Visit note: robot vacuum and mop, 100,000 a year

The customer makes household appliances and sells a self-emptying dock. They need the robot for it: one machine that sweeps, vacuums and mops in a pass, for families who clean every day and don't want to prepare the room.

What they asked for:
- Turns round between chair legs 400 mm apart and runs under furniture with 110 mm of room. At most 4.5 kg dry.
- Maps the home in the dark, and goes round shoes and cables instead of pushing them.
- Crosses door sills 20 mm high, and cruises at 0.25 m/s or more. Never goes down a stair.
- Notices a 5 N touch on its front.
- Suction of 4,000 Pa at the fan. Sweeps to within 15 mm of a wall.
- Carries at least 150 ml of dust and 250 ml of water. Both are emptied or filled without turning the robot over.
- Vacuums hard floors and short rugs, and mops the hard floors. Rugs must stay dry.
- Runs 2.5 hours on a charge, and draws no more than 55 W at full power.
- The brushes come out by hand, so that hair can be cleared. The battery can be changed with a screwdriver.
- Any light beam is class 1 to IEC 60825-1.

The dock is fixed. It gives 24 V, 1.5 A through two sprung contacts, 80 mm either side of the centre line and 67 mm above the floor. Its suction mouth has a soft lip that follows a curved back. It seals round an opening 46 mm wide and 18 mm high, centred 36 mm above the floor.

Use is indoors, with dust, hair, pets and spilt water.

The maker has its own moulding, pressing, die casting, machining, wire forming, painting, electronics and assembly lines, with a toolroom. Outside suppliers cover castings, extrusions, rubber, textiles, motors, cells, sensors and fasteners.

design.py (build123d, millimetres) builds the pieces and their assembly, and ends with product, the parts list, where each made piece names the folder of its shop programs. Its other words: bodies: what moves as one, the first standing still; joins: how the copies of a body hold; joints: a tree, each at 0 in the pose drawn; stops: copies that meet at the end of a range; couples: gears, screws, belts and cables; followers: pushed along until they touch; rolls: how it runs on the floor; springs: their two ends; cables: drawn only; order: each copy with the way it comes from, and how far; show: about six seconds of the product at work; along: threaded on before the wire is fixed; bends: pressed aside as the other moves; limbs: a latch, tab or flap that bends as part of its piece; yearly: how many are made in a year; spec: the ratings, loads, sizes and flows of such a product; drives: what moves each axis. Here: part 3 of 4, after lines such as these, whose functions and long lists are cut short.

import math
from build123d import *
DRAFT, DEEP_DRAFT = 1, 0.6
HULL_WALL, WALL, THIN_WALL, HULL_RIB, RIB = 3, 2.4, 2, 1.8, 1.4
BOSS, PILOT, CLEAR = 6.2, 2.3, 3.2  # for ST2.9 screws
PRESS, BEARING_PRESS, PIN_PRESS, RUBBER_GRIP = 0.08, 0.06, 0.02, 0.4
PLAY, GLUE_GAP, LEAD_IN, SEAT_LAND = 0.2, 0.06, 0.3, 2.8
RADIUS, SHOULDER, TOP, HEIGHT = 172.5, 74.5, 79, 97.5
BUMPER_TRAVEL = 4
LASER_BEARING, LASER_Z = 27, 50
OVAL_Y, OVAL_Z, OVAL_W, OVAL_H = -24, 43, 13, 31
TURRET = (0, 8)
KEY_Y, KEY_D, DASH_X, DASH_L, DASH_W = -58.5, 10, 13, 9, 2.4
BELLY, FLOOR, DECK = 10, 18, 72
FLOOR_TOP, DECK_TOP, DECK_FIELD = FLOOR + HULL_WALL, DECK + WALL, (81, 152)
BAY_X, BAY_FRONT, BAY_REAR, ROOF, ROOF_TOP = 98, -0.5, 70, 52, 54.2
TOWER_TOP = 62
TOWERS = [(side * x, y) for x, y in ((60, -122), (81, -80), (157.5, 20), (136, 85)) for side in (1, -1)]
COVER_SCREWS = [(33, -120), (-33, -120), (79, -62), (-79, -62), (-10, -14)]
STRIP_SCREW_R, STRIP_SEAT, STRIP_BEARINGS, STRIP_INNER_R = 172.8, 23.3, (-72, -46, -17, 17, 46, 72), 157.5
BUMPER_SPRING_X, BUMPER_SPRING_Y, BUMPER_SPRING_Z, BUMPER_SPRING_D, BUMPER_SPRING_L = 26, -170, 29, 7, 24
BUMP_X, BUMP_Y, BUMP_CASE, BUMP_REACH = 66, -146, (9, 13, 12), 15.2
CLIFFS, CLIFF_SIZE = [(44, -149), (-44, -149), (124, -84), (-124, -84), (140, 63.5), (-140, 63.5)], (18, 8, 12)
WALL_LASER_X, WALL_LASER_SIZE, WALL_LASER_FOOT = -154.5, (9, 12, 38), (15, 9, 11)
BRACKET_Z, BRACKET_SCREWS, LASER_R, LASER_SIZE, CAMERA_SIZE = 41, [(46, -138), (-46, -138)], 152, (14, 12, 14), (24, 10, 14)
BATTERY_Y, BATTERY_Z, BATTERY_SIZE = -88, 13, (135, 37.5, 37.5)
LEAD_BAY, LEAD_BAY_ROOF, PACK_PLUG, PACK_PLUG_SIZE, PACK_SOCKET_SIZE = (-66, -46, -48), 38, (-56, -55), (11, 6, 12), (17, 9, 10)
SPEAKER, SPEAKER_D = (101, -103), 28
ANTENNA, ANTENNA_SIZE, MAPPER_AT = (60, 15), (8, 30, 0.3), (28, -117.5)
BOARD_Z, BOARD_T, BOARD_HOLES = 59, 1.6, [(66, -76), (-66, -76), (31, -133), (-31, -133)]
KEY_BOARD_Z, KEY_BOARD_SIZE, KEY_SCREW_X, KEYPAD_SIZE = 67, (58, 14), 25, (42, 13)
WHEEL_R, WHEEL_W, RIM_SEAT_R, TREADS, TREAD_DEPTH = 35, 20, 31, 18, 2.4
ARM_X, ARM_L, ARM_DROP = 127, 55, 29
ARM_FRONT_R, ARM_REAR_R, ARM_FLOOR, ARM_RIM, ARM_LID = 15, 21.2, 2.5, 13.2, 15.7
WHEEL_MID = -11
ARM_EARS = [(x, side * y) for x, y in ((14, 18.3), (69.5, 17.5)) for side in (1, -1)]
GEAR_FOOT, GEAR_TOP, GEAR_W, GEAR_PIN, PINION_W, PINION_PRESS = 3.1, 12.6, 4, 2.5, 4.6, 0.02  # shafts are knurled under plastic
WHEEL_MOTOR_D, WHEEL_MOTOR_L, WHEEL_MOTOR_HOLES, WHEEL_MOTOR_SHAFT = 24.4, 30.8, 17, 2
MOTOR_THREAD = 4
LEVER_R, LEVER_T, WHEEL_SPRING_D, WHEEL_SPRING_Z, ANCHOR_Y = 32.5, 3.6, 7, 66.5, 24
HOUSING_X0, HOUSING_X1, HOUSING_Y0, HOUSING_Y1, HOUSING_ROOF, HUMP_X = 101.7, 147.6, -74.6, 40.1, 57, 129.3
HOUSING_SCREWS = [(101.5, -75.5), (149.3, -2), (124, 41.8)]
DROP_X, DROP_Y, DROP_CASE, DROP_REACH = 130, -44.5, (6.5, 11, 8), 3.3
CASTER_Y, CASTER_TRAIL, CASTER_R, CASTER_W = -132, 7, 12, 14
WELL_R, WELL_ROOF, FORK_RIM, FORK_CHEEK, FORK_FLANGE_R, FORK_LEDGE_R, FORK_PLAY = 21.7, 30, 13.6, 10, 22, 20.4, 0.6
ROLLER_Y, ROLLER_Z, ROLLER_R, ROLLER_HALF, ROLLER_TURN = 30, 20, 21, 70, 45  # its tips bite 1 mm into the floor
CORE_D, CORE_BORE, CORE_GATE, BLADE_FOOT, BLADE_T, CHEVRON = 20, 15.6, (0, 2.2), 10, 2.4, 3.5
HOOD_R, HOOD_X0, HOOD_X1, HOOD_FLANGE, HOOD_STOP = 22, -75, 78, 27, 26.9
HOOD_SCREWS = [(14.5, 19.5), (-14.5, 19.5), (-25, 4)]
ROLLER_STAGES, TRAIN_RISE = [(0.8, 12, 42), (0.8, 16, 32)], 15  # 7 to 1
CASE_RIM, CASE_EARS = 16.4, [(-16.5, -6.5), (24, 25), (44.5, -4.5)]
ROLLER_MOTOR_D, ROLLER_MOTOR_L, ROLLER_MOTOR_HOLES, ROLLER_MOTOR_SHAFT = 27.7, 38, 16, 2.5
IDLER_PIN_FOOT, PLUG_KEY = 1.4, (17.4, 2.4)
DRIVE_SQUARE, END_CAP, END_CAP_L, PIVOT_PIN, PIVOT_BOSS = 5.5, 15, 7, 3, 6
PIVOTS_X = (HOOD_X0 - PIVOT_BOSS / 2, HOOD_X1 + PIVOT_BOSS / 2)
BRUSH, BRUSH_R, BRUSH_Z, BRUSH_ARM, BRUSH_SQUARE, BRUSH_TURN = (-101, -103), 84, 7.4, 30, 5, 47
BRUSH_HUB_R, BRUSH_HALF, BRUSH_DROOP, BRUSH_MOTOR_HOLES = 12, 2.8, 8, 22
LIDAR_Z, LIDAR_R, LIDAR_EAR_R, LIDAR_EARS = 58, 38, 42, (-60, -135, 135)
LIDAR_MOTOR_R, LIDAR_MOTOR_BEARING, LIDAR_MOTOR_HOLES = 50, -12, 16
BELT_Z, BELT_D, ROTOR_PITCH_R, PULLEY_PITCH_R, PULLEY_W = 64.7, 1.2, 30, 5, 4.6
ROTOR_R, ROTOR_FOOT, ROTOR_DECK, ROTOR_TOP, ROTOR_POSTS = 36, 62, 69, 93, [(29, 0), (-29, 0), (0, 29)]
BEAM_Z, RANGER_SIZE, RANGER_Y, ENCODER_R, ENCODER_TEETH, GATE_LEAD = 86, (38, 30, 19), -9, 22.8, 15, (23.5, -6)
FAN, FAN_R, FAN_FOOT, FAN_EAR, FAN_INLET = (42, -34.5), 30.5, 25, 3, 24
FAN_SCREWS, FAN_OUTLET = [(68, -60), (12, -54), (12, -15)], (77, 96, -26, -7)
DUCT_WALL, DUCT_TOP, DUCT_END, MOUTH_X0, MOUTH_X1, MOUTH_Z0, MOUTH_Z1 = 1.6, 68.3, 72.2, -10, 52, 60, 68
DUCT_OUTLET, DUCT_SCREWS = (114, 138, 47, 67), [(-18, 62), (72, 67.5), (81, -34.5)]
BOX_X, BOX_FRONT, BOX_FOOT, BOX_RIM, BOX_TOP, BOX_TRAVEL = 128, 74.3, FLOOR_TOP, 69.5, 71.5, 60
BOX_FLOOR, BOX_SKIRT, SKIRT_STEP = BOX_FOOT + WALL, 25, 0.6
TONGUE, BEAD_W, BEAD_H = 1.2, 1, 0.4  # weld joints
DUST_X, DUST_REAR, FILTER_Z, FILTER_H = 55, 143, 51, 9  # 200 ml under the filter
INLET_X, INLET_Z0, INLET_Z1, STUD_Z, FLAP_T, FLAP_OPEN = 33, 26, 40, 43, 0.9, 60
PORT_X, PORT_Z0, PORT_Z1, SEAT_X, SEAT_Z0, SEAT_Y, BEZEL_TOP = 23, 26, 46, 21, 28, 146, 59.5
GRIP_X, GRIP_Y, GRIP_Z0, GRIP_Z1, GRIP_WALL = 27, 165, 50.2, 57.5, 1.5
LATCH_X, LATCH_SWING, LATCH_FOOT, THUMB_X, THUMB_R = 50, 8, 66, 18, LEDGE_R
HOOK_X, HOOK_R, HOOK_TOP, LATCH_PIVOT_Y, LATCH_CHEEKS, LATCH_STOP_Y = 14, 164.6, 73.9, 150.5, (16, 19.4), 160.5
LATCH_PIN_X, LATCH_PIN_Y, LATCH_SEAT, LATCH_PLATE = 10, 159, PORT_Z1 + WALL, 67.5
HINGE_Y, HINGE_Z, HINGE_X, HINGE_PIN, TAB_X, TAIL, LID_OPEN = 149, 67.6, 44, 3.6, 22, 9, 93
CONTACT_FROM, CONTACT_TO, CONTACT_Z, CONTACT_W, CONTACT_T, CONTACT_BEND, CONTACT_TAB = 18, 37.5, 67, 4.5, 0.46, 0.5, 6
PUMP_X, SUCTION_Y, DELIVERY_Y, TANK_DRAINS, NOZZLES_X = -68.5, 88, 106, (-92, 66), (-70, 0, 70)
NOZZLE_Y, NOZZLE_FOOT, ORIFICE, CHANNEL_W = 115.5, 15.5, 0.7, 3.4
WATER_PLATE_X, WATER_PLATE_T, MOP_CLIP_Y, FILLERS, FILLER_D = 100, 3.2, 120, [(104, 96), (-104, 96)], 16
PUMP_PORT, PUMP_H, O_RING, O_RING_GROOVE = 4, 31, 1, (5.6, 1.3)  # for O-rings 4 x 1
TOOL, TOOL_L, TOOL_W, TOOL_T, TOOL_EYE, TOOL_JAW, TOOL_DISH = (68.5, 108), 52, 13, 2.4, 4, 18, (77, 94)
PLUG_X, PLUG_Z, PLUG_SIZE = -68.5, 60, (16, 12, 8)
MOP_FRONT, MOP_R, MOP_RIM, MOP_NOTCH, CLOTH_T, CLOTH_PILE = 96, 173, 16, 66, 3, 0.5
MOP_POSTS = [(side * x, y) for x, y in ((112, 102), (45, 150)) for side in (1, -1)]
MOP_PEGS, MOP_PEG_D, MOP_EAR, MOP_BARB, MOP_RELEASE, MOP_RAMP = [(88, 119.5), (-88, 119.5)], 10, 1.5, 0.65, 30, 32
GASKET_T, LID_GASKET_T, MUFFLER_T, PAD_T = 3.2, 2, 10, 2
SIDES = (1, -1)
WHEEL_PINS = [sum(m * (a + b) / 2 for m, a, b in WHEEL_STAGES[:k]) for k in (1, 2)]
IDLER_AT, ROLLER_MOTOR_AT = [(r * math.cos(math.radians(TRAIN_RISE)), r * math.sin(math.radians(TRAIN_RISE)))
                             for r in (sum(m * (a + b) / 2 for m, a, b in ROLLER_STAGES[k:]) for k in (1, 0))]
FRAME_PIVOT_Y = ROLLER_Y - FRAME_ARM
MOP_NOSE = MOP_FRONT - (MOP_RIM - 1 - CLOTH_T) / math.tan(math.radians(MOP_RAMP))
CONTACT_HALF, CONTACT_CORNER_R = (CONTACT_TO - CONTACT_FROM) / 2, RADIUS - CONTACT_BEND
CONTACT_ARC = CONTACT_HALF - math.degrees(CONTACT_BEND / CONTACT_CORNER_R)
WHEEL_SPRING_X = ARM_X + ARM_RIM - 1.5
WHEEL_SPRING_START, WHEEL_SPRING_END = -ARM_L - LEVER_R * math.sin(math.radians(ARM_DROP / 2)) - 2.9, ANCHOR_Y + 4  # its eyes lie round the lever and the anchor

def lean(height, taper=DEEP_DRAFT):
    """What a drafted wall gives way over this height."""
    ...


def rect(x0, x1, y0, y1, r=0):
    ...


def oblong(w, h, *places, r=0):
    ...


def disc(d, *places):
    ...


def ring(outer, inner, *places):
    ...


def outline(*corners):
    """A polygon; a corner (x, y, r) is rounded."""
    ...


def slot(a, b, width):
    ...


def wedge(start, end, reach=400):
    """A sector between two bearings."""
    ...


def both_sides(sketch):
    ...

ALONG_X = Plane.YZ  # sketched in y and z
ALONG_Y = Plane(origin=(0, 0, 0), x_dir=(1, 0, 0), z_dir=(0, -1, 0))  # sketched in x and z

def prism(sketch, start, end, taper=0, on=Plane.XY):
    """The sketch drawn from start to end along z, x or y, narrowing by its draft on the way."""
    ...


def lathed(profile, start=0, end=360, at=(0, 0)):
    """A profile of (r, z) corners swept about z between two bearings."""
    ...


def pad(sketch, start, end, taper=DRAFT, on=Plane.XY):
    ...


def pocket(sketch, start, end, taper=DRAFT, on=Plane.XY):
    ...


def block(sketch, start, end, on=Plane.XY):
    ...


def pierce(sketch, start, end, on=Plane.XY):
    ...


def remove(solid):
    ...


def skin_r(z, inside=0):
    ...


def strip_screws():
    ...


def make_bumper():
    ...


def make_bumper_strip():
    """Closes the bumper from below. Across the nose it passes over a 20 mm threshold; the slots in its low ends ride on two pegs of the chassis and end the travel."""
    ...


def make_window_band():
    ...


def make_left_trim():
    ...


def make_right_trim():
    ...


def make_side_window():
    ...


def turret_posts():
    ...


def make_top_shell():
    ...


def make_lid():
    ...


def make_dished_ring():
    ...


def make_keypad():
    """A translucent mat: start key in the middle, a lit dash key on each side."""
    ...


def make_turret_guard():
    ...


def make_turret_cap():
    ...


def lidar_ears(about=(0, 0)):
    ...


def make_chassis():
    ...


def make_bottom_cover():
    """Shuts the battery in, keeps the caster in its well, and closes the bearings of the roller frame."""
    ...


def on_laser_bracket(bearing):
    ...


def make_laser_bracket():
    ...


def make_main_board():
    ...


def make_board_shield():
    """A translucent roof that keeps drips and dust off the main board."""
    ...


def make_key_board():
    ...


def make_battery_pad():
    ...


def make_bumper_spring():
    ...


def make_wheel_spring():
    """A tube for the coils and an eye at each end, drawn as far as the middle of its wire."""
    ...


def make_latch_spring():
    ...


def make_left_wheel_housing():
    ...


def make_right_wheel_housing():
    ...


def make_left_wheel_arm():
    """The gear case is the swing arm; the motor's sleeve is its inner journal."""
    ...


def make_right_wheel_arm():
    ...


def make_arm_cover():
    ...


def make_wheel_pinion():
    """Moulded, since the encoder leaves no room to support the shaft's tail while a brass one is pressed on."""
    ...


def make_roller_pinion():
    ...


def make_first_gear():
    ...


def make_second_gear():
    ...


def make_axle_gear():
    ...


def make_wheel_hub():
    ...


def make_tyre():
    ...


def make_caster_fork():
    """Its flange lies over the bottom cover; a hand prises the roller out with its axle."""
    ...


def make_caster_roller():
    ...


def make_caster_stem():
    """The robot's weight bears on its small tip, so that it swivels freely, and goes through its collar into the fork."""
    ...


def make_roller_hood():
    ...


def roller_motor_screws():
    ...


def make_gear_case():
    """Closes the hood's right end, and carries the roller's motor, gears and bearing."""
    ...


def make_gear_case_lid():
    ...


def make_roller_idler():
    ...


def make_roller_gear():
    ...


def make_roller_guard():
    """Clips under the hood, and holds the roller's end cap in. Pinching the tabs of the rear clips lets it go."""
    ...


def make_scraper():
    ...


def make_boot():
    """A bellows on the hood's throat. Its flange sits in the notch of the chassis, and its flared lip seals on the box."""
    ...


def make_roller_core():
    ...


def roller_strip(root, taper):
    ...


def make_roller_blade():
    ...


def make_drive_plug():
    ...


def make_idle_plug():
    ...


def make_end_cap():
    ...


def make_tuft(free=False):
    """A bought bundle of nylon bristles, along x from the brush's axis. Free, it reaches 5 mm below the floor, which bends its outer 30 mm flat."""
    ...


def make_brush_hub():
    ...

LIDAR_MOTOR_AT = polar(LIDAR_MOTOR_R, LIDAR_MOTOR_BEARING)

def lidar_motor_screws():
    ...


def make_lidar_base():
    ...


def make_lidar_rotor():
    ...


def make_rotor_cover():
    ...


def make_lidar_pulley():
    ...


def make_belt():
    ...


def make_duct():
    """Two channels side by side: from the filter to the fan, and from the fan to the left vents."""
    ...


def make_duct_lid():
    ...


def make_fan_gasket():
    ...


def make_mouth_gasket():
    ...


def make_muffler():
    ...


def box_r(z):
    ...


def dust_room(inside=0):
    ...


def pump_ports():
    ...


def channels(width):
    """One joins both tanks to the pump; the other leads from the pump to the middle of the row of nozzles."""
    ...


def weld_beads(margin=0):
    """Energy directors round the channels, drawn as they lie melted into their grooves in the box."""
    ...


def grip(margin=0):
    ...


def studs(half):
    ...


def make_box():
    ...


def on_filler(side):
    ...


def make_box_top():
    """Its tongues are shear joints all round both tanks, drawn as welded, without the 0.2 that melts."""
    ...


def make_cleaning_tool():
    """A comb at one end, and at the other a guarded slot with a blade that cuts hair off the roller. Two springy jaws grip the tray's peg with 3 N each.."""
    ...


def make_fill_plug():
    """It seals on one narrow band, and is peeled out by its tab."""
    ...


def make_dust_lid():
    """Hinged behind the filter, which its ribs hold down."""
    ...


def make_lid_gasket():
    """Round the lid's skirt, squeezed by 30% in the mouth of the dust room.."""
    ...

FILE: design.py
def make_latch():
    """A lever on pins: a thumb on the ledge of its bar swings the hook down out of the top shell's rim. The hook's front is ramped, and its back lies square to the pins."""
    pins, catch = [(side * LATCH_PIN_X, LATCH_PIN_Y) for side in SIDES], skin_r(DECK, HULL_WALL) - 0.15
    span = lambda half: rect(-half, half, LATCH_PIVOT_Y, 180)
    recesses = rect(LATCH_CHEEKS[0] - 0.1, 60, 140, LATCH_PIVOT_Y + 4.2) + rect(TAB_X - 0.6, 60, 140, HINGE_Y + TAIL + 0.6)
    bar = [(168, LATCH_PLATE), (168.1, BOX_TOP), (RADIUS + 1, BOX_TOP, 1), (RADIUS + 1.1, LATCH_PLATE), (RADIUS + 1, LATCH_FOOT), (RADIUS - 1, LATCH_FOOT), (RADIUS - 1.1, LATCH_PLATE)]
    ledge = [(RADIUS, LATCH_PLATE), (THUMB_R, LATCH_PLATE), (THUMB_R - 0.1, BOX_RIM + 0.7, 0.4), (THUMB_R - 1.2, BOX_RIM + 0.7), (THUMB_R - 1.7, BOX_RIM), (RADIUS, BOX_RIM)]
    hook = [(HOOK_R, BOX_RIM), (catch, BOX_RIM), (catch, DECK), (catch - 0.6, HOOK_TOP), (catch - 1.4, HOOK_TOP), (HOOK_R + 0.1, BOX_TOP)]
    with BuildPart() as latch:
        pad((span(LATCH_X) & disc(2 * 170)) - both_sides(recesses), LATCH_PLATE, BOX_RIM)
        add(lathed(bar, 150, 210) & (prism(span(LATCH_X), LATCH_PLATE, TOP, DRAFT) + prism(span(LATCH_X), LATCH_PLATE, LATCH_FOOT, DRAFT)))
        for profile, half in ((ledge, THUMB_X), (hook, HOOK_X)):
            add(lathed(profile, 170, 190) & prism(span(half), LATCH_PLATE, TOP, DRAFT))
        block(disc(HINGE_PIN, (LATCH_PIVOT_Y, LATCH_PLATE)), -LATCH_CHEEKS[1], LATCH_CHEEKS[1], ALONG_X)
        pad(oblong(8, HINGE_PIN, (0, LATCH_PIVOT_Y)), LATCH_PLATE, LATCH_PLATE + HINGE_PIN / 2)  # a flat for the gate
        pad(disc(3.6, *pins), LATCH_PLATE, LATCH_PLATE - 4)
    return latch.part


def flap(half, foot, stud, stiff=False):
    """A silicone leaf that hangs from three studs, along z from its seat."""
    with BuildPart() as leaf:
        block(rect(-half - 1.6, half + 1.6, foot - 1.6, STUD_Z + 2.4, 1.5), 0, FLAP_T)
        block(rect(-half - 1.6, half + 1.6, STUD_Z - 2, STUD_Z + 2.4, 1.5), FLAP_T, 2)
        if stiff:
            block(rect(-half - 1.6, half + 1.6, foot - 1.6, STUD_Z - 4, 1.5), FLAP_T, 2)
        block(disc(2.5 + RUBBER_GRIP, *studs(half)), -stud, 0)
    return leaf.part


def make_inlet_flap():
    return flap(INLET_X, INLET_Z0, WALL - PLAY)


def make_port_flap():
    """It bears the fan's 4 kPa on its seat."""
    return flap(SEAT_X, SEAT_Z0, 2.8, stiff=True)


def bezel_shell(inner, outer):
    return lathed([(box_r(z) + t, z) for z, t in ((BOX_FOOT, inner), (BOX_FOOT, outer), (BOX_RIM, outer), (BOX_RIM, inner))], 160, 200)

def make_port_bezel():
    """A frame round the emptying port, on which the dock's mouth seals, and above it a pocket in which the fingers pinch against the thumb on the latch."""
    frame = outline((-27, 21, 3), (27, 21, 3), (27, 45), (36, 47, 1.5), (36, BEZEL_TOP, 2), (-36, BEZEL_TOP, 2), (-36, 47, 1.5), (-27, 45))
    with BuildPart() as bezel:
        add(bezel_shell(0, 2) & prism(frame, 150, 180, on=ALONG_Y))
        add(bezel_shell(-20, 1) & prism(grip(GRIP_WALL), RADIUS + 2, GRIP_Y - GRIP_WALL, DRAFT, ALONG_Y))
        pocket(grip(), RADIUS + 3, GRIP_Y, DRAFT, ALONG_Y)
        pierce(rect(-PORT_X, PORT_X, PORT_Z0 + 1, PORT_Z1 - 1, 3), 150, 180, ALONG_Y)
    return bezel.part


def make_charging_strip():
    """An arc about the robot's axis, with a tab bent in at each end."""
    corner = Rot(0, 0, CONTACT_ARC) * Pos(0, -CONTACT_CORNER_R)
    bend = ring(2 * (CONTACT_BEND + CONTACT_T), 2 * CONTACT_BEND) & rect(0, 5, -5, 0)
    tab = rect(CONTACT_BEND, CONTACT_BEND + CONTACT_T, 0, CONTACT_TAB - CONTACT_BEND)
    with BuildPart() as strip:
        block((ring(2 * (RADIUS + CONTACT_T), 2 * RADIUS) & wedge(-CONTACT_ARC, CONTACT_ARC)) + both_sides(corner * (bend + tab)), -CONTACT_W / 2, CONTACT_W / 2)
    return strip.part


def nozzles():
    return [(x, NOZZLE_Y) for x in NOZZLES_X]


def make_water_plate():
    """Welded under the box. The pump runs in bursts of 60 ml/min, which three equal orifices share out evenly.."""
    foot, ear = BOX_FOOT - WATER_PLATE_T, WATER_PLATE_X + MOP_EAR
    bore = [(0, NOZZLE_FOOT), (ORIFICE / 2, NOZZLE_FOOT), (ORIFICE / 2, NOZZLE_FOOT + 1), (1.2, foot + 1.5), (0, foot + 1.5)]
    with BuildPart() as plate:
        pad(rect(-WATER_PLATE_X, WATER_PLATE_X, SUCTION_Y - 6, NOZZLE_Y + 6, 3) + both_sides(rect(WATER_PLATE_X - 22, WATER_PLATE_X, DELIVERY_Y, MOP_CLIP_Y + 8, 2)), foot, BOX_FOOT)
        block(weld_beads(), BOX_FOOT, BOX_FOOT + BEAD_H)
        for side in SIDES:  # ears for the mop holder's clips, sloped so that a pull lets them go
            section = [(WATER_PLATE_X - 1, foot), (ear, foot), (ear, foot + 0.3), (ear - lean(2.2, MOP_RELEASE), foot + 2.5), (WATER_PLATE_X - 1, foot + 2.5)]
            block(outline(*[(side * x, z) for x, z in section]), MOP_CLIP_Y - 5, MOP_CLIP_Y + 5, ALONG_Y)
        pad(disc(4, *nozzles()), foot, NOZZLE_FOOT)
        pierce(channels(CHANNEL_W) + rect(-84, 84, SUCTION_Y + 5, DELIVERY_Y - 5, 2), foot + 1.5, BOX_FOOT)
        remove([lathed(bore, at=at) for at in nozzles()])
        pocket(disc(MOP_PEG_D, *MOP_PEGS), foot, BOX_FOOT)
    return plate.part


def mop_plan(inside=0, front=MOP_NOSE):
    return disc(2 * (MOP_R - inside)) & rect(inside - 141, 141 - inside, front + inside, 200)


def under_mop_ramp(inside=0):
    height = lambda y: CLOTH_T + lean(MOP_FRONT - y, MOP_RAMP) + inside / math.cos(math.radians(MOP_RAMP))
    front, rear = MOP_NOSE - 5, MOP_FRONT + 10
    return prism(outline((front, height(front)), (rear, height(rear)), (front, height(rear))), -150, 150, on=ALONG_X)


def mop_room(wall):
    return prism(mop_plan(wall), MOP_RIM, CLOTH_T + HULL_WALL, DRAFT) - under_mop_ramp(wall)


def mop_barb_z():
    return BOX_FOOT - WATER_PLATE_T + 0.3 + MOP_BARB / math.tan(math.radians(MOP_RELEASE))


def mop_clip_windows():
    ear = WATER_PLATE_X + MOP_EAR
    return prism(both_sides(rect(ear - 3, ear + 0.4, MOP_CLIP_Y - 3.4, MOP_CLIP_Y + 3.4)), CLOTH_T, mop_barb_z(), 0.5)


def mop_notch():
    return prism(outline((-MOP_NOTCH - 10, MOP_RIM), (-MOP_NOTCH + 4, 7), (MOP_NOTCH - 4, 7), (MOP_NOTCH + 10, MOP_RIM)), 140, 180, on=ALONG_Y)


def make_mop_holder():
    """Its ramp rides over thresholds, two pegs in the water plate take the drag, and a pull of 10 N on its rim takes it off."""
    top, ear, catch = CLOTH_T + HULL_WALL, WATER_PLATE_X + MOP_EAR, mop_barb_z()
    root, tip = ear + 0.6, ear - MOP_BARB
    barb = [(root, catch - (root - tip) / math.tan(math.radians(MOP_RELEASE))), (tip, catch), (tip, catch + 0.3), (ear + 0.3, BOX_FOOT - 0.1), (root, BOX_FOOT - 0.1)]
    with BuildPart() as holder:
        pad(mop_plan(), MOP_RIM, CLOTH_T)
        remove(under_mop_ramp())
        remove(mop_room(WALL))
        remove(mop_notch())
        # posts against the box, pegs, cups under the nozzles, and two clips
        pad(ring(8, 4.6, *MOP_POSTS) + ring(MOP_PEG_D, MOP_PEG_D - 3.6, *MOP_PEGS), top, BOX_FOOT, DEEP_DRAFT)
        pad(ring(8.4, 5, *nozzles()), top, NOZZLE_FOOT + 1)
        pad(both_sides(rect(ear + 0.1, ear + 1.8, MOP_CLIP_Y - 4.5, MOP_CLIP_Y + 4.5)), top, BOX_FOOT - 0.1, 0.5)
        remove(mop_clip_windows())
        for side in SIDES:
            block(outline(*[(side * x, z) for x, z in barb]), MOP_CLIP_Y - 3, MOP_CLIP_Y + 3, ALONG_Y)
        pierce(disc(3, *nozzles()), CLOTH_T, top)
    return holder.part


def make_mop_cloth():
    """Its pile is squeezed between holder and floor, so that it wipes."""
    with BuildPart() as cloth:
        block(mop_plan(0.5, MOP_FRONT), 0, CLOTH_T + CLOTH_PILE)
    return cloth.part


# ---------------------------------------------------------------- bought parts
def screw(d, length, head, height, tapping=True):
    """A cross-recessed pan head screw."""
    point = [(0.1 * d, -length), (d / 2, 0.8 * d - length)] if tapping else [(0.38 * d, -length), (d / 2, 0.12 * d - length)]
    with BuildPart() as fastener:
        add(lathed([(0, -length), *point, (d / 2, 0), (head / 2, 0), (head / 2, 0.55 * height), (0.32 * head, height), (0, height)]))
        pierce(oblong(0.5 * head, 0.12 * head) + oblong(0.12 * head, 0.5 * head), 0.4 * height, height)
    return fastener.part


def dowel(d, length):
    with BuildPart() as pin:
        add(lathed([(0, 0), (0.4 * d, 0), (d / 2, 0.1 * d), (d / 2, length - 0.1 * d), (0.4 * d, length), (0, length)]))
    return pin.part


def bearing_rings(bore, inner, outside, width):
    with BuildPart() as inner_ring:
        block(ring(inner, bore), 0, width)
    with BuildPart() as outer_ring:
        block(ring(outside, outside - inner + bore), 0, width)
        block(ring(outside - 1, inner + 0.1), 0.3, width - 0.3)
    return inner_ring.part, outer_ring.part


def make_battery_socket():
    with BuildPart() as socket:
        block(oblong(*PACK_SOCKET_SIZE[:2]), 0, PACK_SOCKET_SIZE[2])
        pierce(oblong(PACK_PLUG_SIZE[0] - PRESS, PACK_PLUG_SIZE[1] - PRESS), 0, PACK_PLUG_SIZE[2] / 3)
    return socket.part


def slab(size):
    with BuildPart() as unit:
        block(oblong(*size[:2]), 0, size[2])
    return unit.part


def motor_pair(d, length, collar, shaft, reach, holes, thread, tail=0):
    """Case and rotor of a can motor whose face lies on z = 0; tail is the depth of an encoder."""
    with BuildPart() as case:
        add(lathed([(0, -length), (d / 2, -length, 0.6), (d / 2, 0, 0.6), (collar / 2, 0), (collar / 2, 1.6), (0, 1.6)]))
        if tail:
            block(disc(d - 1), -length - 1.2, -length)
            block(disc(14) + rect(-5, 5, -11, 11), -length - tail, -length - 1.2)
        pierce(disc(shaft + 0.05), 2 - length, 1.6)
        pierce(disc(d - 10), 4 - length, -5)
        pierce(disc(thread, *[(0, side * holes / 2) for side in SIDES]), -MOTOR_THREAD, 0)
    with BuildPart() as rotor:
        block(disc(shaft), 2.1 - length, reach)
        block(disc(d - 11), 4.1 - length, -5.1)
    return case.part, rotor.part


def gearmotor_pair():
    """The side brush's gearmotor, standing on its face, with a square post below."""
    with BuildPart() as case:
        block(disc(32), 0, 13)
        add(lathed([(0, 13), (12.2, 13), (12.2, 34, 0.6), (4, 34), (4, 35.5), (0, 35.5)]))
        pierce(disc(7.1), 0, 10)
        pierce(disc(12.2), 4, 8)
        pierce(disc(2.5, *[(side * BRUSH_MOTOR_HOLES / 2, 0) for side in SIDES]), 0, 5.5)
    with BuildPart() as output:
        block(disc(7), 14.5 - FLOOR_TOP, 9.9)
        block(disc(12), 4.1, 7.9)
        block(oblong(BRUSH_SQUARE, BRUSH_SQUARE, r=0.5), BRUSH_Z + 0.5 - FLOOR_TOP, 14.5 - FLOOR_TOP)
    return case.part, output.part


def blower_pair():
    x0, x1, y0, y1 = FAN_OUTLET
    volute = lambda wall: disc(2 * (FAN_R - wall), FAN) + outline((FAN[0], y0 - 20 + wall), (x0 - 8, y0 - 3 + wall), (x1 + 3 - wall, y0 - 3 + wall), (x1 + 3 - wall, y1 + 3 - wall), (FAN[0] + 8, y1 + 3 - wall))
    with BuildPart() as case:
        block(volute(0), 33, ROOF)
        block(disc(2 * FAN_R - 12, FAN), FAN_FOOT, 33)
        block(Sketch() + [slot(FAN, at, 8) for at in FAN_SCREWS] - disc(CLEAR, *FAN_SCREWS), FAN_FOOT, FAN_FOOT + FAN_EAR)
        pierce(volute(2), 35, ROOF - 2)
        pierce(disc(FAN_INLET, FAN) + rect(*FAN_OUTLET, 2), ROOF - 2, ROOF)
        pierce(disc(3.06, FAN), FAN_FOOT + 1, 35)
        pierce(disc(24.4, FAN), FAN_FOOT + 3, 33)
    with BuildPart() as impeller:
        block(disc(3, FAN), FAN_FOOT + 1.1, 42)
        block(disc(24, FAN), FAN_FOOT + 3.1, 32.9)
        block(disc(54, FAN), 39, 40.2)
        block(Sketch() + [Pos(*FAN) * Rot(0, 0, 40 * k) * outline((12, 0), (13, 0), (19, 9), (20, 17), (19, 17), (18, 9.3)) for k in range(9)], 40.2, 48)
        block(ring(54, FAN_INLET, FAN), 48, 49)
    return case.part, impeller.part


def switch_pair(size, reach, height, travel):
    """Case and sprung plunger of a detector switch, whose face lies on y = 0."""
    width, length, tall = size
    with BuildPart() as case:
        block(rect(-width / 2, width / 2, 0, length), 0, tall)
        pierce(disc(2.5, (0, height)), 0, 3, ALONG_Y)
        pierce(oblong(3.5, 3.5, (0, height)), 3, 5 + travel, ALONG_Y)
    with BuildPart() as plunger:
        add(Pos(0, 0, height) * Rot(90, 0, 0) * lathed([(0, -3), (1.2, -3), (1.2, reach, 1.1), (0, reach)]))
        block(oblong(3.4, 3.4, (0, height)), 3, 5, ALONG_Y)
    return case.part, plunger.part


def optical_unit(size, lenses, lens_d, proud):
    """A sensor block with lens barrels on its front, at (x, z)."""
    with BuildPart() as unit:
        block(oblong(*size[:2]), 0, size[2])
        block(disc(lens_d, *lenses), -size[1] / 2 - proud, -size[1] / 2, ALONG_Y)
        pierce(disc(lens_d - 2, *lenses), -size[1] / 2 - proud, -size[1] / 2 - proud + 0.6, ALONG_Y)
    return unit.part


def make_wall_laser():
    depth, width, height = WALL_LASER_SIZE
    with BuildPart() as sensor:
        add(optical_unit((width, depth, height), [(0, 15), (0, 30)], 7, 2))
        block(oblong(*WALL_LASER_FOOT[:2]), 0, WALL_LASER_FOOT[2])
    return sensor.part


def make_cliff_sensor():
    with BuildPart() as sensor:
        block(oblong(*CLIFF_SIZE[:2]), 0, CLIFF_SIZE[2])
        block(disc(4, (-4, 0), (4, 0)), -2, 0)
    return sensor.part


def make_light_gate():
    with BuildPart() as gate:
        block(oblong(7.4, 4, (ENCODER_R, 0)), ROTOR_FOOT + 0.5, ROTOR_DECK)
        pierce(oblong(3, 4, (ENCODER_R - 0.1, 0)), ROTOR_FOOT, ROTOR_DECK - 3)
    return gate.part


def plain_ring(outer, inner, height):
    with BuildPart() as unit:
        block(ring(outer, inner), 0, height)
    return unit.part


def make_tool_blade():
    with BuildPart() as blade:
        block(outline((13, 0), (19, 0), (17.5, 0.4), (13, 0.4)), -5.5, 2.5, ALONG_X)
    return blade.part


def make_speaker():
    with BuildPart() as speaker:
        add(lathed([(0, 2), (SPEAKER_D / 2 - 2.5, 0.8), (SPEAKER_D / 2 - 2, 0), (SPEAKER_D / 2, 0), (SPEAKER_D / 2, 4), (9, 6), (9, 10), (0, 10)]))
    return speaker.part


def make_battery():
    """Eight 18650 cells, two by two by two, sleeved with their protection board."""
    length, width, height = BATTERY_SIZE
    with BuildPart() as pack:
        block(oblong(width, height, (0, height / 2), r=9), -length / 2, length / 2, ALONG_X)
    return pack.part


def make_filter():
    """Pleated medium and screen in a frame, with a grip on its spine; its soft rim is drawn solid."""
    x, y0, y1 = DUST_X - 3.5, BOX_FRONT + 5.5, DUST_REAR - 3.5
    with BuildPart() as element:
        add(prism(dust_room(-PRESS / 2), BOX_RIM, FILTER_Z, DEEP_DRAFT) & prism(rect(-60, 60, 60, 160), FILTER_Z, FILTER_Z + FILTER_H))
        pierce(oblong(2.2, y1 - y0, *[(-x + 1.1 + k * (2 * x - 2.2) / 29, (y0 + y1) / 2) for k in range(30) if k not in (14, 15)]), FILTER_Z, FILTER_Z + FILTER_H)
        block(oblong(1.6, 30, (0, (y0 + y1) / 2)), FILTER_Z + FILTER_H, BOX_RIM - 2)
        block(oblong(3.6, 30, (0, (y0 + y1) / 2)), BOX_RIM - 2, BOX_RIM - 0.5)
    return element.part


def make_pump():
    ports = [(0, side * (DELIVERY_Y - SUCTION_Y) / 2) for side in SIDES]
    with BuildPart() as pump:
        block(oblong(20, 28, r=4), 0, 12)
        block(disc(15.5), 12, PUMP_H)
        block(disc(PUMP_PORT, *ports), -2, 0)
        pierce(disc(2.4, *ports), -2, 6)
        pierce(slot(*ports, 2.4), 4, 6.4)
    return pump.part


def make_o_ring():
    with BuildPart() as seal:
        Torus((PUMP_PORT + O_RING) / 2, O_RING / 2)
    return seal.part


def plug_pins():
    return [(3.5 * k - 5.25, PLUG_Z) for k in range(4)]


def make_box_plug():
    """Its sprung pins are drawn rigid, pushed in by 1 mm of their 2 mm stroke."""
    with BuildPart() as plug:
        block(rect(-PLUG_SIZE[0] / 2, PLUG_SIZE[0] / 2, BAY_REAR - PLUG_SIZE[1], BAY_REAR), ROOF_TOP, PLUG_Z + PLUG_SIZE[2] / 2)
        block(disc(1.6, *plug_pins()), BAY_REAR, BOX_FRONT + PLAY, ALONG_Y)
    return plug.part


def make_box_socket():
    with BuildPart() as socket:
        block(oblong(PLUG_SIZE[0], PLUG_SIZE[2], (0, PLUG_Z)), BOX_FRONT + PLAY, BOX_FRONT + 5, ALONG_Y)
    return socket.part


# ---------------------------------------------------------------- places
def on_arm(side, x=0, y=0, z=0):
    return Plane((side * ARM_X, -ARM_L, WHEEL_R), x_dir=(0, 1, 0), z_dir=(side, 0, 0)).location * Pos(x, y, z)


def on_case(x=0, y=0, z=0):
    return Plane((HOOD_X0, ROLLER_Y, ROLLER_Z), x_dir=(0, -1, 0), z_dir=(-1, 0, 0)).location * Pos(x, y, z)


def facing_left(x, y, z):
    return Plane((x, y, z), x_dir=(0, 1, 0), z_dir=(1, 0, 0)).location


def facing_rear(x, y, z):
    return Plane((x, y, z), x_dir=(-1, 0, 0), z_dir=(0, 1, 0)).location


def from_below(x, y, z):
    return Pos(x, y, z) * Rot(180, 0, 0)


ON_ROLLER, ON_LIDAR, ON_CASTER = Pos(0, ROLLER_Y, ROLLER_Z), Pos(*TURRET), Pos(0, CASTER_Y)
ON_BRUSH, IN_TRAIN = Pos(*BRUSH) * Rot(0, 0, BRUSH_TURN), Rot(0, 0, TRAIN_RISE)
ON_CORE, CORE_IN_TRAIN = ON_ROLLER * Rot(ROLLER_TURN, 0, 0), Rot(0, 0, TRAIN_RISE - ROLLER_TURN)
PACK_PLUG_FOOT = LEAD_BAY_ROOF + THIN_WALL - PACK_PLUG_SIZE[2] * 2 / 3
ON_LIDAR_MOTOR = ON_LIDAR * Pos(*LIDAR_MOTOR_AT)
HOUSING_TOP, INLET_SEAT = HOUSING_ROOF + THIN_WALL, BOX_FRONT + WALL + lean(BOX_RIM - INLET_Z0)
BUMP_Z, DROP_Z, DROP_TRAVEL = BUMPER_SPRING_Z - FLOOR_TOP, 2.5, 2.5

if __name__ == "__main__":
    st29, st22, st22_long = screw(2.9, 9.5, 5.5, 2.41), screw(2.2, 6.5, 4.2, 1.83), screw(2.2, 9.5, 4.2, 1.83)
    m3, m25, m25_long, m2 = screw(3, 6, 5.6, 2.4, False), screw(2.5, 5, 5, 2.1, False), screw(2.5, 8, 5, 2.1, False), screw(2, 4, 4, 1.6, False)
    inner_688, outer_688 = bearing_rings(8, 10.6, 16, 5)
    inner_685, outer_685 = bearing_rings(5, 6.9, 11, 5)
    inner_6804, outer_6804 = bearing_rings(20, 23.8, 32, 7)
    wheel_motor, wheel_rotor = motor_pair(WHEEL_MOTOR_D, WHEEL_MOTOR_L, 6.4, WHEEL_MOTOR_SHAFT, 8, WHEEL_MOTOR_HOLES, 3, 6)
    roller_motor, roller_rotor = motor_pair(ROLLER_MOTOR_D, ROLLER_MOTOR_L, 10, ROLLER_MOTOR_SHAFT, 16, ROLLER_MOTOR_HOLES, 2.5)
    lidar_motor, lidar_motor_rotor = motor_pair(24.4, 12.5, 6.2, 2, 9.5, LIDAR_MOTOR_HOLES, 2)
    brush_motor, brush_post = gearmotor_pair()
    blower, impeller = blower_pair()
    bump_switch, bump_plunger = switch_pair(BUMP_CASE, BUMP_REACH, BUMP_Z, BUMPER_TRAVEL + 1)
    drop_switch, drop_plunger = switch_pair(DROP_CASE, DROP_REACH, DROP_Z, DROP_TRAVEL)
    arm_cover, wheel_pinion, first_gear, second_gear, axle_gear = make_arm_cover(), make_wheel_pinion(), make_first_gear(), make_second_gear(), make_axle_gear()
    wheel_hub, tyre, wheel_spring, gear_pin, long_pin = make_wheel_hub(), make_tyre(), make_wheel_spring(), dowel(GEAR_PIN, 14), dowel(PIVOT_PIN, 16)
    bumper_spring, latch_spring, charging_strip, cliff_sensor, tuft = make_bumper_spring(), make_latch_spring(), make_charging_strip(), make_cliff_sensor(), make_tuft()
    fill_plug, o_ring = make_fill_plug(), make_o_ring()
    blade, bristles, line_laser = make_roller_blade(), roller_strip(BLADE_T - GLUE_GAP, 0), optical_unit(LASER_SIZE, [(0, 7)], 8, 4)
    assembly = Compound(children=[
        Pos() * make_chassis(),  # Chassis-1
        Pos() * make_bottom_cover(),  # Bottom cover-1
        Pos() * make_top_shell(),  # Top shell-1
        Pos() * make_lid(),  # Lid-1
        Pos() * make_dished_ring(),  # Dished ring-1
        Pos() * make_keypad(),  # Keypad-1
        ON_LIDAR * make_turret_guard(),  # Turret guard-1
        ON_LIDAR * make_turret_cap(),  # Turret cap-1
        *[from_below(*at, TOWER_TOP - WALL) * st29 for at in TOWERS],  # Shell screw
        *[from_below(*at, FLOOR - WALL) * st29 for at in COVER_SCREWS],  # Cover screw
        *[from_below(*at, DECK) * st22 for at in turret_posts()],  # Turret screw
        Pos() * make_bumper(),  # Bumper-1
        Pos() * make_bumper_strip(),  # Bumper strip-1
        Pos() * make_window_band(),  # Window band-1
        Pos() * make_left_trim(),  # Left trim-1
        Pos() * make_right_trim(),  # Right trim-1
        Pos() * make_side_window(),  # Side window-1
        *[from_below(*at, STRIP_SEAT) * st22_long for at in strip_screws()],  # Strip screw
        *[facing_rear(s * BUMPER_SPRING_X, BUMPER_SPRING_Y, BUMPER_SPRING_Z) * bumper_spring for s in SIDES],  # Bumper spring
        *[Pos(s * BUMP_X, BUMP_Y, FLOOR_TOP) * bump_switch for s in SIDES],  # Bump switch
        *[Pos(s * BUMP_X, BUMP_Y, FLOOR_TOP) * bump_plunger for s in SIDES],  # Bump plunger
        Pos() * make_laser_bracket(),  # Laser bracket-1
        *[on_laser_bracket(s * LASER_BEARING) * Pos(0, 0, BRACKET_Z + THIN_WALL) * line_laser for s in SIDES],  # Line laser
        on_laser_bracket(0) * Pos(0, 0, BRACKET_Z + THIN_WALL) * optical_unit(CAMERA_SIZE, [(-5, 7), (5, 7)], 8, 5),  # Camera-1
        *[Pos(*at, BRACKET_Z + THIN_WALL) * st29 for at in BRACKET_SCREWS],  # Bracket screw
        Pos(WALL_LASER_X, OVAL_Y, FLOOR_TOP) * Rot(0, 0, -90) * make_wall_laser(),  # Wall laser-1
        *[Pos(*at, FLOOR_TOP) * cliff_sensor for at in CLIFFS],  # Cliff sensor
        Pos(*SPEAKER, FLOOR_TOP) * make_speaker(),  # Speaker-1
        Pos(0, BATTERY_Y, BATTERY_Z) * make_battery(),  # Battery-1
        Pos(0, BATTERY_Y, ROOF - PAD_T) * make_battery_pad(),  # Battery pad-1
        Pos(*PACK_PLUG, LEAD_BAY_ROOF + THIN_WALL) * make_battery_socket(),  # Battery socket-1
        Pos(*PACK_PLUG, PACK_PLUG_FOOT) * slab(PACK_PLUG_SIZE),  # Battery plug-1
        Pos(*ANTENNA, DUCT_TOP + DUCT_WALL) * slab(ANTENNA_SIZE),  # Antenna-1
        Pos(0, 0, BOARD_Z) * make_main_board(),  # Main board-1
        *[Pos(*at, BOARD_Z + BOARD_T) * st22 for at in BOARD_HOLES],  # Board screw
        Pos() * make_board_shield(),  # Board shield-1
        Pos(0, KEY_Y, KEY_BOARD_Z) * make_key_board(),  # Key board-1
        *[from_below(s * KEY_SCREW_X, KEY_Y, KEY_BOARD_Z) * st22 for s in SIDES],  # Key screw
        Pos() * make_left_wheel_housing(),  # Left wheel housing-1
        Pos() * make_right_wheel_housing(),  # Right wheel housing-1
        on_arm(1) * make_left_wheel_arm(),  # Left wheel arm-1
        on_arm(-1) * make_right_wheel_arm(),  # Right wheel arm-1
        *[on_arm(s) * arm_cover for s in SIDES],  # Arm cover
        *[on_arm(s, *at, ARM_LID) * st22_long for s in SIDES for at in ARM_EARS],  # Arm screw
        *[on_arm(s) * wheel_motor for s in SIDES],  # Wheel motor
        *[on_arm(s) * wheel_rotor for s in SIDES],  # Wheel motor rotor
        *[on_arm(s, 0, k * WHEEL_MOTOR_HOLES / 2, ARM_FLOOR) * m3 for s in SIDES for k in SIDES],  # Wheel motor screw
        *[on_arm(s, z=GEAR_FOOT) * wheel_pinion for s in SIDES],  # Wheel pinion
        *[on_arm(s, x, 0, 0.8) * gear_pin for s in SIDES for x in WHEEL_PINS],  # Gear pin
        *[on_arm(s, WHEEL_PINS[0]) * first_gear for s in SIDES],  # First gear
        *[on_arm(s, WHEEL_PINS[1]) * second_gear for s in SIDES],  # Second gear
        *[on_arm(s, ARM_L) * axle_gear for s in SIDES],  # Axle gear
        *[on_arm(s, ARM_L, 0, -3) * inner_688 for s in SIDES],  # Axle bearing inner
        *[on_arm(s, ARM_L, 0, -3) * outer_688 for s in SIDES],  # Axle bearing outer
        *[on_arm(s, ARM_L) * wheel_hub for s in SIDES],  # Wheel hub
        *[on_arm(s, ARM_L) * tyre for s in SIDES],  # Tyre
        *[on_arm(s, ARM_L) * from_below(0, 0, WHEEL_MID - 1) * st29 for s in SIDES],  # Hub screw
        *[facing_rear(s * WHEEL_SPRING_X, WHEEL_SPRING_START, WHEEL_SPRING_Z) * wheel_spring for s in SIDES],  # Wheel spring
        *[Pos(s * DROP_X, DROP_Y, HOUSING_TOP) * drop_switch for s in SIDES],  # Drop switch
        *[Pos(s * DROP_X, DROP_Y, HOUSING_TOP) * drop_plunger for s in SIDES],  # Drop plunger
        *[from_below(s * x, y, FLOOR) * st29 for s in SIDES for x, y in HOUSING_SCREWS],  # Housing screw
        ON_CASTER * make_caster_fork(),  # Caster fork-1
        ON_CASTER * make_caster_stem(),  # Caster stem-1
        facing_left(0, CASTER_Y + CASTER_TRAIL, CASTER_R) * make_caster_roller(),  # Caster roller-1
        facing_left(-FORK_CHEEK, CASTER_Y + CASTER_TRAIL, CASTER_R) * dowel(PIVOT_PIN, 2 * FORK_CHEEK),  # Caster axle-1
        ON_ROLLER * make_roller_hood(),  # Roller hood-1
        ON_ROLLER * make_roller_guard(),  # Roller guard-1
        ON_ROLLER * make_scraper(),  # Scraper-1
        ON_ROLLER * make_boot(),  # Boot-1
        on_case() * make_gear_case(),  # Gear case-1
        on_case() * make_gear_case_lid(),  # Gear case lid-1
        *[on_case(*at, THIN_WALL) * st22 for at in HOOD_SCREWS],  # Hood screw
        *[on_case(*at, CASE_RIM + THIN_WALL) * st22 for at in CASE_EARS],  # Case screw
        *[facing_left(x - 8, FRAME_PIVOT_Y, ROLLER_Z) * long_pin for x in PIVOTS_X],  # Pivot pin
        on_case(*ROLLER_MOTOR_AT) * IN_TRAIN * roller_motor,  # Roller motor-1
        on_case(*ROLLER_MOTOR_AT) * IN_TRAIN * roller_rotor,  # Roller motor rotor-1
        *[on_case(*at, THIN_WALL) * m25 for at in roller_motor_screws()],  # Roller motor screw
        on_case(*ROLLER_MOTOR_AT, 11.4) * IN_TRAIN * make_roller_pinion(),  # Roller pinion-1
        on_case(*IDLER_AT, IDLER_PIN_FOOT) * long_pin,  # Idler pin-1
        on_case(*IDLER_AT) * IN_TRAIN * make_roller_idler(),  # Roller idler-1
        on_case() * CORE_IN_TRAIN * make_roller_gear(),  # Roller gear-1
        on_case(z=1.2) * inner_688,  # Drive bearing inner-1
        on_case(z=1.2) * outer_688,  # Drive bearing outer-1
        ON_CORE * make_roller_core(),  # Roller core-1
        *[ON_CORE * Rot(turn, 0, 0) * blade for turn in (0, 180)],  # Roller blade
        *[ON_CORE * Rot(turn, 0, 0) * bristles for turn in (90, 270)],  # Bristle strip
        on_case(z=HOOD_X0 + ROLLER_HALF) * CORE_IN_TRAIN * make_drive_plug(),  # Drive plug-1
        facing_left(ROLLER_HALF, ROLLER_Y, ROLLER_Z) * make_idle_plug(),  # Idle plug-1
        facing_left(HOOD_X1, ROLLER_Y, ROLLER_Z) * inner_685,  # End bearing inner-1
        facing_left(HOOD_X1, ROLLER_Y, ROLLER_Z) * outer_685,  # End bearing outer-1
        facing_left(HOOD_X1, ROLLER_Y, ROLLER_Z) * make_end_cap(),  # End cap-1
        Pos(*BRUSH, FLOOR_TOP) * brush_motor,  # Brush gearmotor-1
        ON_BRUSH * Pos(0, 0, FLOOR_TOP) * brush_post,  # Brush post-1
        *[from_below(BRUSH[0] + s * BRUSH_MOTOR_HOLES / 2, BRUSH[1], FLOOR) * m25_long for s in SIDES],  # Brush motor screw
        ON_BRUSH * make_brush_hub(),  # Brush hub-1
        *[ON_BRUSH * Rot(0, 0, 120 * k) * tuft for k in range(3)],  # Tuft
        ON_LIDAR * make_lidar_base(),  # Lidar base-1
        *[Pos(*at, LIDAR_Z + THIN_WALL) * st29 for at in lidar_ears(TURRET)],  # Lidar screw
        ON_LIDAR_MOTOR * Pos(0, 0, LIDAR_Z) * Rot(0, 0, 90) * lidar_motor,  # Lidar motor-1
        ON_LIDAR_MOTOR * Pos(0, 0, LIDAR_Z) * lidar_motor_rotor,  # Lidar motor rotor-1
        *[ON_LIDAR * Pos(*at, LIDAR_Z + THIN_WALL) * m2 for at in lidar_motor_screws()],  # Lidar motor screw
        ON_LIDAR_MOTOR * make_lidar_pulley(),  # Lidar pulley-1
        ON_LIDAR * Pos(0, 0, BELT_Z) * make_belt(),  # Belt-1
        ON_LIDAR * Pos(0, 0, ROTOR_FOOT) * inner_6804,  # Lidar bearing inner-1
        ON_LIDAR * Pos(0, 0, ROTOR_FOOT) * outer_6804,  # Lidar bearing outer-1
        ON_LIDAR * Pos(0, 0, LIDAR_Z + THIN_WALL) * plain_ring(16, 6, 8.5),  # Fixed coil-1
        ON_LIDAR * Pos(0, 0, ROTOR_DECK) * plain_ring(15, 5, THIN_WALL),  # Turning coil-1
        ON_LIDAR * make_lidar_rotor(),  # Lidar rotor-1
        ON_LIDAR * make_light_gate(),  # Light gate-1
        ON_LIDAR * Pos(0, RANGER_Y, ROTOR_DECK + THIN_WALL) * optical_unit(RANGER_SIZE, [(x, BEAM_Z - ROTOR_DECK - THIN_WALL) for x in (-10, 10)], 7, 5),  # Range finder-1
        ON_LIDAR * make_rotor_cover(),  # Rotor cover-1
        *[ON_LIDAR * Pos(*at, ROTOR_TOP - 2.2) * st22 for at in ROTOR_POSTS],  # Rotor screw

        Pos() * blower,  # Blower-1
        Pos() * impeller,  # Impeller-1
        *[Pos(*at, FAN_FOOT + FAN_EAR) * st29 for at in FAN_SCREWS],  # Blower screw
        Pos(0, 0, ROOF) * make_fan_gasket(),  # Fan gasket-1
        Pos() * make_duct(),  # Duct-1
        Pos() * make_duct_lid(),  # Duct lid-1
        *[Pos(*at, DUCT_TOP + DUCT_WALL) * st22 for at in DUCT_SCREWS],  # Duct screw
        Pos(0, DUCT_END + GASKET_T, 0) * ALONG_Y.location * make_mouth_gasket(),  # Mouth gasket-1
        Pos(0, 0, ROOF_TOP - MUFFLER_T) * make_muffler(),  # Muffler-1
        Pos(PLUG_X, 0, 0) * make_box_plug(),  # Box plug-1
        Pos() * make_box(),  # Box-1
        Pos() * make_box_top(),  # Box top-1
        Pos() * make_dust_lid(),  # Dust lid-1
        Pos() * make_filter(),  # Filter-1
        Pos(0, 0, BOX_RIM - LID_GASKET_T) * make_lid_gasket(),  # Lid gasket-1
        *[on_filler(s) * Pos(0, 0, BOX_TOP - 1.5) * fill_plug for s in SIDES],  # Fill plug
        Pos(*TOOL, BOX_TOP - TOOL_T) * make_cleaning_tool(),  # Cleaning tool-1
        Pos(*TOOL, BOX_TOP - 0.8) * make_tool_blade(),  # Tool blade-1
        Pos() * make_latch(),  # Latch-1
        *[Pos(s * LATCH_PIN_X, LATCH_PIN_Y, LATCH_SEAT) * latch_spring for s in SIDES],  # Latch spring
        facing_rear(0, INLET_SEAT, 0) * make_inlet_flap(),  # Inlet flap-1
        facing_rear(0, SEAT_Y, 0) * make_port_flap(),  # Port flap-1
        Pos() * make_port_bezel(),  # Port bezel-1
        *[Pos(0, 0, CONTACT_Z) * Rot(0, 0, 180 - s * (CONTACT_FROM + CONTACT_HALF)) * charging_strip for s in SIDES],  # Charging strip
        Pos(PUMP_X, (SUCTION_Y + DELIVERY_Y) / 2, BOX_FLOOR) * make_pump(),  # Pump-1
        *[Pos(*at, BOX_FLOOR - O_RING_GROOVE[1] / 2) * o_ring for at in pump_ports()],  # Pump seal
        Pos(PLUG_X, 0, 0) * make_box_socket(),  # Box socket-1
        Pos() * make_water_plate(),  # Water plate-1
        Pos() * make_mop_holder(),  # Mop holder-1
        Pos() * make_mop_cloth(),  # Mop cloth-1
    ])


# ---------------------------------------------------------------- product
UP, DOWN, LEFT, RIGHT, REAR, FRONT = [0, 0, 1], [0, 0, -1], [1, 0, 0], [-1, 0, 0], [0, 1, 0], [0, -1, 0]
BLACK, GRAPHITE, GLOSS, WHITE = "#17181a plastic", "#3a3e44 plastic", "#0c0d0f plastic", "#ece9df plastic"
MODULES = [(1, "left", 1), (2, "right", -1)]  # copy number, name and side of each wheel module


def copies(name, *numbers):
    return [f"{name}-{n}" for n in (range(1, numbers[0] + 1) if len(numbers) == 1 else range(numbers[0], numbers[1] + 1))]


def made(material, finish, *names, **more):
    return {name: {"folder": name.lower().replace(" ", "_"), "material": material, "finish": finish, **more} for name in names}


def bought(what, *names, **more):
    return {name: {"bought": what, **more} for name in names}


def unit(what, fixed, moving, grams, finish="steel", **more):
    return {**bought(what, fixed, grams=grams[0], finish=finish, **more), **bought(what, moving, grams=grams[1], finish=finish)}


def tapped(d, pitch, depth, places):
    return [{"male": False, "d": d, "pitch": pitch, "from": [x, y, 0], "to": [x, y, depth]} for x, y in places]


def motor_threads(d, pitch, spacing):
    return tapped(d, pitch, -MOTOR_THREAD, [(0, s * spacing / 2) for s in SIDES])


def spot(place):
    return [round(v, 3) for v in place.position]


def hinge(name, on, at, axis, **more):
    return {"name": name, "type": "hinge", "on": on, "moves": name, "at": at, "axis": axis, **more}


def slide(name, on, at, axis, travel, **more):
    return {"name": name, "type": "slide", "on": on, "moves": name, "at": at, "axis": axis, "range": [0, travel], **more}


def mesh(follows, drive, stage, small, large):
    return {"follows": follows, "drive": drive, "ratio": -stage[2] / stage[1], "between": [small, large]}


def put(names, way=None, travel=30, **more):
    return {"put": [names] if isinstance(names, str) else names, **({"from": way, "travel": travel} if way else {}), **more}


def group(name, *steps):
    return {"group": name, "steps": list(steps)}


def wheel_module_steps(n, name, side):
    out, inward, hand = [side, 0, 0], [-side, 0, 0], name.capitalize()
    return [
        group(f"{name} wheel", put(f"Wheel hub-{n}"), put(f"Tyre-{n}", in_place="poured")),  # the tyre is injected round the hub
        group(f"{name} module", put(f"{hand} wheel arm-1"),
              put([f"Axle bearing inner-{n}", f"Axle bearing outer-{n}"], out), put(copies("Gear pin", 2 * n - 1, 2 * n), out),
              put([f"Wheel motor-{n}", f"Wheel motor rotor-{n}"], inward, 50), put(copies("Wheel motor screw", 2 * n - 1, 2 * n), out),
              put(f"Wheel pinion-{n}", out), put(f"First gear-{n}", out), put(f"Axle gear-{n}", out, 40), put(f"Second gear-{n}", out),
              put(f"Arm cover-{n}", out), put(copies("Arm screw", 4 * n - 3, 4 * n), out),
              put(f"@{name} wheel", inward, 50), put(f"Hub screw-{n}", inward, 40),
              put(f"{hand} wheel housing-1", UP, 70), put([f"Drop switch-{n}", f"Drop plunger-{n}"], UP), put(f"Wheel spring-{n}", UP)),
        put(f"@{name} module", UP, 90), put(copies("Housing screw", 3 * n - 2, 3 * n), DOWN)]


pieces = {
    **made("PC-ABS", BLACK, "Chassis", "Bottom cover", "Left wheel housing", "Right wheel housing", "Gear case", "Gear case lid", "Laser bracket", "Lidar base", "Lidar rotor"),
    **made("ABS", BLACK, "Wheel hub", "Roller hood", "Roller guard", "Roller core", "Duct", "Duct lid", "Port bezel", "Mop holder"),
    **made("PC-ABS", GRAPHITE, "Top shell", "Bumper", "Bumper strip"),
    **made("ABS", GRAPHITE, "Latch"),
    **made("ABS", WHITE, "Cleaning tool"),
    **made("PP", "#dfe5e4 plastic", "Board shield"),
    **made("PC-ABS", "#2f3238 plastic", "Lid"),
    **made("ABS", "#c9977c paint", "Left trim", "Right trim"),
    **made("ABS", GLOSS, "Rotor cover"),
    **made("PC", "#5b7f9e plastic", "Box", "Box top", "Dust lid", "Water plate"),
    **made("PC", "#232a33 plastic", "Dished ring"),
    **made("PC", "#6c7686 plastic", "Window band"),
    **made("PC", GLOSS, "Side window"),
    **made("PC-ABS", GLOSS, "Turret guard"),
    **made("PC-ABS", "#343a42 plastic", "Turret cap"),
    **made("PA6-GF30", BLACK, "Left wheel arm", "Right wheel arm", "Arm cover"),
    **made("PA6", BLACK, "Caster fork"),
    **made("PA6", WHITE, "Wheel pinion", "Second gear", "Roller idler"),
    **made("acetal (POM)", WHITE, "First gear", "Axle gear", "Roller gear", "Caster roller", "Drive plug", "Idle plug", "End cap", "Lidar pulley"),
    **made("TPE", "#26272a rubber", "Tyre", "Scraper", "Roller blade", "Brush hub"),
    **made("silicone", "#c5c9ce rubber", "Keypad"),
    **made("silicone", "#26272a rubber", "Inlet flap", "Port flap", "Fill plug"),
    **made("rubber EPDM", "black rubber", "Boot"),
    **made("foam", "dark grey foam", "Fan gasket", "Mouth gasket", "Lid gasket", "Muffler", "Battery pad"),
    **made("fabric", "#55595f fabric", "Mop cloth"),
    **made("brass C360", "brass", "Roller pinion"),
    **made("brass C260", "nickel", "Charging strip"),
    **made("stainless steel 304", "stainless steel", "Caster stem"),
    **made("spring steel", "steel", "Bumper spring", "Wheel spring"),
    **made("stainless steel 304", "stainless steel", "Latch spring"),
    **made("FR4", "green", "Main board", "Key board"),
    **bought("TAPPING 2.9x9.5", "Shell screw", "Cover screw", "Hub screw", "Housing screw", "Bracket screw", "Lidar screw", "Blower screw"),
    **bought("TAPPING 2.2x6.5", "Turret screw", "Key screw", "Board screw", "Hood screw", "Case screw", "Rotor screw", "Duct screw"),
    **bought("TAPPING 2.2x9.5", "Strip screw", "Arm screw"),
    **bought("ISO7045 M3x6", "Wheel motor screw"),  # the motors' screws have a locking patch
    **bought("ISO7045 M2.5x5", "Roller motor screw"),
    **bought("ISO7045 M2.5x8", "Brush motor screw"),
    **bought("ISO7045 M2x4", "Lidar motor screw"),
    **bought("ISO2338 2.5x14", "Gear pin"),
    **bought("ISO2338 3x16", "Pivot pin", "Idler pin"),
    **bought("ISO2338 3x20", "Caster axle"),
    **bought("ORING 4x1", "Pump seal", material="rubber EPDM"),
    **bought("BEARING 688", "Axle bearing inner", "Axle bearing outer", "Drive bearing inner", "Drive bearing outer"),
    **bought("BEARING 685", "End bearing inner", "End bearing outer"),
    **bought("BEARING 6804", "Lidar bearing inner", "Lidar bearing outer"),
    **unit("DC motor 370, 14.4 V 3 W, 5400 rpm, with knurled shaft and magnetic encoder", "Wheel motor", "Wheel motor rotor", (44, 18), threads=motor_threads(3, 0.5, WHEEL_MOTOR_HOLES)),
    **unit("DC motor 385, 14.4 V 10 W, 9500 rpm, with 2.5 mm shaft", "Roller motor", "Roller motor rotor", (56, 26), threads=motor_threads(2.5, 0.45, ROLLER_MOTOR_HOLES)),
    **unit("DC motor 300, 5 V 0.4 W, 3000 rpm, with knurled shaft", "Lidar motor", "Lidar motor rotor", (18, 3), threads=motor_threads(2, 0.4, LIDAR_MOTOR_HOLES)),
    **unit("DC gear motor 40:1, 14.4 V 1.5 W, 180 rpm", "Brush gearmotor", "Brush post", (62, 6), threads=tapped(2.5, 0.45, 5.5, [(s * BRUSH_MOTOR_HOLES / 2, 0) for s in SIDES])),
    **unit("brushless motor with blower fan, 14.4 V 36 W, 4000 Pa, with driver and speed output", "Blower", "Impeller", (112, 38), GRAPHITE),
    **unit("detector switch with sprung plunger, 5 mm travel", "Bump switch", "Bump plunger", (2, 0.3), BLACK),
    **unit("detector switch with sprung plunger, 2.5 mm travel", "Drop switch", "Drop plunger", (0.8, 0.1), BLACK),
    **bought("lithium-ion pack 4S2P 18650, 14.4 V 5200 mAh, with protection board and thermistor", "Battery", grams=410, finish="#2563c9 plastic"),
    **bought("keyed wire-to-wire socket, 3 poles, 10 A", "Battery socket", grams=2, finish=WHITE),
    **bought("keyed wire-to-wire plug, 3 poles, 10 A", "Battery plug", grams=1.5, finish=WHITE),
    **bought("self-adhesive 2.4 GHz film antenna with U.FL lead", "Antenna", grams=0.15, finish=BLACK),
    **bought("infrared line laser module, class 1, 3.3 V 0.1 W", "Line laser", grams=9, finish=BLACK),
    **bought("infrared camera module with dock receiver, 3.3 V", "Camera", grams=10, finish=BLACK),
    **bought("laser wall sensor module, class 1, 3.3 V 0.1 W", "Wall laser", grams=8, finish=BLACK),
    **bought("infrared cliff sensor module, 3.3 V", "Cliff sensor", grams=3, finish=BLACK),
    **bought("triangulation laser range finder, class 1, 5 V 0.6 W", "Range finder", grams=42, finish=BLACK),
    **bought("slotted light gate", "Light gate", grams=0.4, finish=BLACK),
    **bought("power coil with driver and optical data receiver, 5 V", "Fixed coil", grams=8, finish="copper"),
    **bought("power pick-up coil with optical data sender", "Turning coil", grams=2, finish="copper"),
    **bought("round belt 1.2 mm, polyurethane, fitted with 3% stretch", "Belt", material="rubber", finish="#d9531e rubber"),
    **bought("speaker 28 mm, 8 ohm 1 W", "Speaker", grams=14, finish=BLACK),
    **bought("peristaltic micro pump 5 V 0.5 W", "Pump", grams=24, finish=WHITE),
    **bought("spring pin connector, 4 poles, 2 A", "Box plug", grams=3, finish=BLACK),
    **bought("contact pad connector, 4 poles, 2 A", "Box socket", grams=1.5, finish=BLACK),
    **bought("HEPA filter with screen, gasket and grip", "Filter", grams=24, finish=WHITE),
    **bought("stainless razor blade 8 x 6 x 0.4", "Tool blade", material="stainless steel 420", finish="stainless steel"),
    **bought("nylon bristle strip", "Bristle strip", material="PA6", grams=4, finish="#8d939b plastic"),
    **bought("nylon bristle tuft", "Tuft", material="PA6", grams=0.5, finish="#8d939b plastic"),
}
